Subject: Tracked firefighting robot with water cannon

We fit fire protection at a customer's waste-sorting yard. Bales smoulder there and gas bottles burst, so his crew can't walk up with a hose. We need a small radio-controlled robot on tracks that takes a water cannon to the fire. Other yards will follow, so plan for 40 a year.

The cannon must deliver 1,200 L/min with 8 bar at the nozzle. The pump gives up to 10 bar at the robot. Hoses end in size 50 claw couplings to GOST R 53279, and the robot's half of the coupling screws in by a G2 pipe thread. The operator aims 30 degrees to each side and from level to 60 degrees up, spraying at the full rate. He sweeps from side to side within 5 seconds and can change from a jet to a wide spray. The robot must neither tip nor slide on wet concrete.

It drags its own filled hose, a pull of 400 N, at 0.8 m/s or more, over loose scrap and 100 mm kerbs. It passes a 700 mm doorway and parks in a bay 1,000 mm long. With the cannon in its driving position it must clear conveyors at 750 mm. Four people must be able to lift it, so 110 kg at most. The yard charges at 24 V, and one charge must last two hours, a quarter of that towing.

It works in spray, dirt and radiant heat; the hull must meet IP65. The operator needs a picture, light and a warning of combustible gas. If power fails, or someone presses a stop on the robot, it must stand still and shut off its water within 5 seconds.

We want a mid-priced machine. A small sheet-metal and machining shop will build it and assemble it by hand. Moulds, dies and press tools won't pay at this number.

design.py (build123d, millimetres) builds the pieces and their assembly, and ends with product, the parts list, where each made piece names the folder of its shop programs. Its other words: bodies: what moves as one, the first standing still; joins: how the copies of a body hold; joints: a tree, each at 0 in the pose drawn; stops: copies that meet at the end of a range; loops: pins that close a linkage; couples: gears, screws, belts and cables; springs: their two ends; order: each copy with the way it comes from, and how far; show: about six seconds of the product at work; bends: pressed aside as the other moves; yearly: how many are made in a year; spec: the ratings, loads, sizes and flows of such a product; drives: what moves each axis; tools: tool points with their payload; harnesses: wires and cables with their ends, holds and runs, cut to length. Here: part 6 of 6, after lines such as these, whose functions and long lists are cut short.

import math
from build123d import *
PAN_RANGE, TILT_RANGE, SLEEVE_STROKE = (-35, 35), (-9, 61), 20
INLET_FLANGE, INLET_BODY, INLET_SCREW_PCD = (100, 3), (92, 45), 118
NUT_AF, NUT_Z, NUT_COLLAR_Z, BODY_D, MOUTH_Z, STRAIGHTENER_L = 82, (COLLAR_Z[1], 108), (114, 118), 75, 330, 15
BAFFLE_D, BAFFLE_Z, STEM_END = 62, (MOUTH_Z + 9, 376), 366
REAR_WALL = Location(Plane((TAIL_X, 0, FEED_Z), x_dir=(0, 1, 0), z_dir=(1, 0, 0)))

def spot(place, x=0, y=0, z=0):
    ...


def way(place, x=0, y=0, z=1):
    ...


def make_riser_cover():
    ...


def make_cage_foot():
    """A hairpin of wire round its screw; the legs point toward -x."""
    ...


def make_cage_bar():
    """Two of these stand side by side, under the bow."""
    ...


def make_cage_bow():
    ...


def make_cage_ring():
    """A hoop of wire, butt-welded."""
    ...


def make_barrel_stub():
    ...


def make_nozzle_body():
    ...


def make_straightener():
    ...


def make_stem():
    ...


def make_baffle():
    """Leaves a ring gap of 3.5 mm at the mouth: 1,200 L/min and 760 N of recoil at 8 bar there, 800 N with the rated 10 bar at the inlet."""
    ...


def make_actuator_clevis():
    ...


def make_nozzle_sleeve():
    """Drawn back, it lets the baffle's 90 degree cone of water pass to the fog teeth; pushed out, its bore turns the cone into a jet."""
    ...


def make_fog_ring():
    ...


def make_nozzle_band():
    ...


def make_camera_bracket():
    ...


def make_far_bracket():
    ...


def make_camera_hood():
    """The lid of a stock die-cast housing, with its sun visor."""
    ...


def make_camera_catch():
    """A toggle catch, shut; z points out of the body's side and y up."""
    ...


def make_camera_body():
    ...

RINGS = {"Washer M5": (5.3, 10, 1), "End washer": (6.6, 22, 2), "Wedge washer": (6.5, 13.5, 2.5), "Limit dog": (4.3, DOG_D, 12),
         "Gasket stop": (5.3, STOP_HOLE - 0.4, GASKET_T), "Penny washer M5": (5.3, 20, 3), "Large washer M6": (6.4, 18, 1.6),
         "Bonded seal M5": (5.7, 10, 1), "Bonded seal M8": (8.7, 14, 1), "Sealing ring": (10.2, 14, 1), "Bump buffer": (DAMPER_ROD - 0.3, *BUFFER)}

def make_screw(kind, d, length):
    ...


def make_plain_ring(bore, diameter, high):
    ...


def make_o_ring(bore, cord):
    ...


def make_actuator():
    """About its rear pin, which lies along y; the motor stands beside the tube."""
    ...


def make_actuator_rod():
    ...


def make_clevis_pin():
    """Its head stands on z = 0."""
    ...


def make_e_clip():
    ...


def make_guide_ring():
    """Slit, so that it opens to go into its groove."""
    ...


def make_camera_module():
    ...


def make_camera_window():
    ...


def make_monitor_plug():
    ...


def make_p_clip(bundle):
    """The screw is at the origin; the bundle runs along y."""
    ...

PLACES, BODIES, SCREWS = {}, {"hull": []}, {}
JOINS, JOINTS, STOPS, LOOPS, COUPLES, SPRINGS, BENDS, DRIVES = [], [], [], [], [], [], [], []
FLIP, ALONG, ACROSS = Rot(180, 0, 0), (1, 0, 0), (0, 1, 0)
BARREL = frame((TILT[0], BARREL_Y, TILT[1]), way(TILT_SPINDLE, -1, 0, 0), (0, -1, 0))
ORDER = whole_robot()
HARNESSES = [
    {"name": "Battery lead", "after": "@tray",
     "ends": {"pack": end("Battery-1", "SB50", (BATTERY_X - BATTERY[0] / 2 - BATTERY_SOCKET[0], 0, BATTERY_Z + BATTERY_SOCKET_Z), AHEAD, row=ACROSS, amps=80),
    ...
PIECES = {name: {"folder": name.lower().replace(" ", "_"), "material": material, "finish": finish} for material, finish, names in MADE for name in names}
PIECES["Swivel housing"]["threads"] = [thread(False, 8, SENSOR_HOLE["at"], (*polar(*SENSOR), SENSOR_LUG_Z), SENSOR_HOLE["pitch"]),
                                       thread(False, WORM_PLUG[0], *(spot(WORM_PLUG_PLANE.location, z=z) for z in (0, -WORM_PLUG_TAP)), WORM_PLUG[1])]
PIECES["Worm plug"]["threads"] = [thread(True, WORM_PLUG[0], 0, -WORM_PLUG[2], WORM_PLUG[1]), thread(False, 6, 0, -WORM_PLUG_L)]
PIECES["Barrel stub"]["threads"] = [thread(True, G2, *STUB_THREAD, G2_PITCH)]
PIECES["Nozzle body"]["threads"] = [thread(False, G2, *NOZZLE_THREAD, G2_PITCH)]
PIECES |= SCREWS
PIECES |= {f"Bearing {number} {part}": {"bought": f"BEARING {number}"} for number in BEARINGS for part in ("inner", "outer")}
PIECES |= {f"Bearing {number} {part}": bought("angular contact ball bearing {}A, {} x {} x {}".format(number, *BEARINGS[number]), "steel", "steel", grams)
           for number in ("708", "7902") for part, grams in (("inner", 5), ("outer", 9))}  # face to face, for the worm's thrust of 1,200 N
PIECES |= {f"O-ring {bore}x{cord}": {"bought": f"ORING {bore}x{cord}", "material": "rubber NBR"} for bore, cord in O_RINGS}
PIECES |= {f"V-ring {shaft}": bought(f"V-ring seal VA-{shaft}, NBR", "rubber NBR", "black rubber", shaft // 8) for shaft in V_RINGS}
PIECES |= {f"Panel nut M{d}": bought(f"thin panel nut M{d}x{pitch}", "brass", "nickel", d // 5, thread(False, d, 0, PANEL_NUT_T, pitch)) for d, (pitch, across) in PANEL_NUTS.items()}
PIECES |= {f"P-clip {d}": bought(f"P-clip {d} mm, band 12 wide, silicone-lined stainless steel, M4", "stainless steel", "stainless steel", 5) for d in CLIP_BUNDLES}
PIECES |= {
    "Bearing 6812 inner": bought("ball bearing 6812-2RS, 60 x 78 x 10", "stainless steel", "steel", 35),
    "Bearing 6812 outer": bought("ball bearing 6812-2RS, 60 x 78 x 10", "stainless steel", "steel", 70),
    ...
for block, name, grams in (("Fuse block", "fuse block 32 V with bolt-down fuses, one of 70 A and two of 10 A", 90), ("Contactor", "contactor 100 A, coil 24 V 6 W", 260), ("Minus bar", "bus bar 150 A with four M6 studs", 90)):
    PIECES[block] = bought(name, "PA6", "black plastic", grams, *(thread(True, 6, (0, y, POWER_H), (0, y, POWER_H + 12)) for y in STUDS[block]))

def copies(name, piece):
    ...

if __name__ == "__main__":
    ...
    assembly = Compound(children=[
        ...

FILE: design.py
        *copies("Riser cover", make_riser_cover()),  # Riser cover
        *copies("Barrel stub", make_barrel_stub()),  # Barrel stub
        *copies("Nozzle body", make_nozzle_body()),  # Nozzle body
        *copies("Straightener", make_straightener()),  # Straightener
        *copies("Stem", make_stem()),  # Stem
        *copies("Button screw M8x30", make_screw("Button", 8, 30)),  # Button screw M8x30
        *copies("Nozzle band", make_nozzle_band()),  # Nozzle band
        *copies("O-ring 69x3", make_o_ring(69, 3)),  # O-ring 69x3
        *copies("Guide ring", make_guide_ring()),  # Guide ring
        *copies("Nozzle sleeve", make_nozzle_sleeve()),  # Nozzle sleeve
        *copies("Fog ring", make_fog_ring()),  # Fog ring
        *copies("Button screw M3x8", make_screw("Button", 3, 8)),  # Button screw M3x8
        *copies("Baffle", make_baffle()),  # Baffle
        *copies("Nozzle actuator", make_actuator()),  # Nozzle actuator
        *copies("Actuator rod", make_actuator_rod()),  # Actuator rod
        *copies("Actuator clevis", make_actuator_clevis()),  # Actuator clevis
        *copies("Clevis pin", make_clevis_pin()),  # Clevis pin
        *copies("E-clip", make_e_clip()),  # E-clip
        *copies("Washer M5", make_plain_ring(*RINGS["Washer M5"])),  # Washer M5
        *copies("Camera bracket", make_camera_bracket()),  # Camera bracket
        *copies("Far bracket", make_far_bracket()),  # Far bracket
        *copies("Camera body", make_camera_body()),  # Camera body
        *copies("Camera window", make_camera_window()),  # Camera window
        *copies("Camera module", make_camera_module()),  # Camera module
        *copies("Cap screw M3x8", make_screw("Cap", 3, 8)),  # Cap screw M3x8
        *copies("P-clip 3.8", make_p_clip(3.8)),  # P-clip 3.8
        *copies("P-clip 6", make_p_clip(6)),  # P-clip 6
        *copies("Monitor plug", make_monitor_plug()),  # Monitor plug
        *copies("Camera hood", make_camera_hood()),  # Camera hood
        *copies("Camera catch", make_camera_catch()),  # Camera catch

        *copies("Cage foot", make_cage_foot()),  # Cage foot
        *copies("Cage bow", make_cage_bow()),  # Cage bow
        *copies("Cage bar", make_cage_bar()),  # Cage bar
        *copies("Cage ring", make_cage_ring()),  # Cage ring
    ])

product = {
    "name": "Tracked firefighting robot with water monitor",
    "yearly": 40,
    "pieces": PIECES,
    "bodies": BODIES,
    "joins": JOINS,
    "joints": JOINTS,
    "stops": STOPS,
    "loops": LOOPS,
    "couples": COUPLES,
    "springs": SPRINGS,
    "bends": BENDS,
    "drives": DRIVES,
    "tools": [{"on": "Baffle-1", "at": spot(BARREL, z=BAFFLE_Z[1]), "payload_kg": 1}],  # the water in the barrel
    "harnesses": HARNESSES,
    "order": ORDER,
    "show": [
        {"move": {"left drive": -720, "right drive": -720, "valve": 90}, "seconds": 1.5},
        {"light": True, "seconds": 0.3},
        {"move": {"tilt": 45, "pan": -30}, "seconds": 1.5},
        {"move": {"valve": 0, "sleeve": SLEEVE_STROKE}, "seconds": 0.7},
        {"move": {"pan": 30, "tilt": 25}, "seconds": 1.5},
        {"move": {"valve": 90, "sleeve": 0}, "seconds": 0.4},
        {"move": {"pan": 0, "tilt": 0}, "seconds": 0.8},
    ],
    "spec": {
        "grams": 90000,
        "size": [906, 620, 649],
        "volts": 24,
        "ip": 65,  # the hull; the camera's housing only sheds water, round a sealed camera
        "mates": [["Inlet body-1", "G2"]],
        "flows": [{"of": "water", "bar": 8, "in": spot(REAR_WALL, z=INLET_BODY[1] + 10), "out": spot(BARREL, 18, 0, MOUTH_Z - 25), "open": {"valve": 0}, "shut": {"valve": 90}}],
        "loads": [{"on": "Nozzle body-1", "newtons": 800, "way": way(BARREL, z=-1), "at": spot(BARREL, z=MOUTH_Z)},  # the recoil at the rated pressure
                  {"on": "Hose coupling-1", "newtons": 400, "way": ALONG},  # the hose's drag
                  {"in": "Cross pipe-1", "bar": 10}],
    },
}
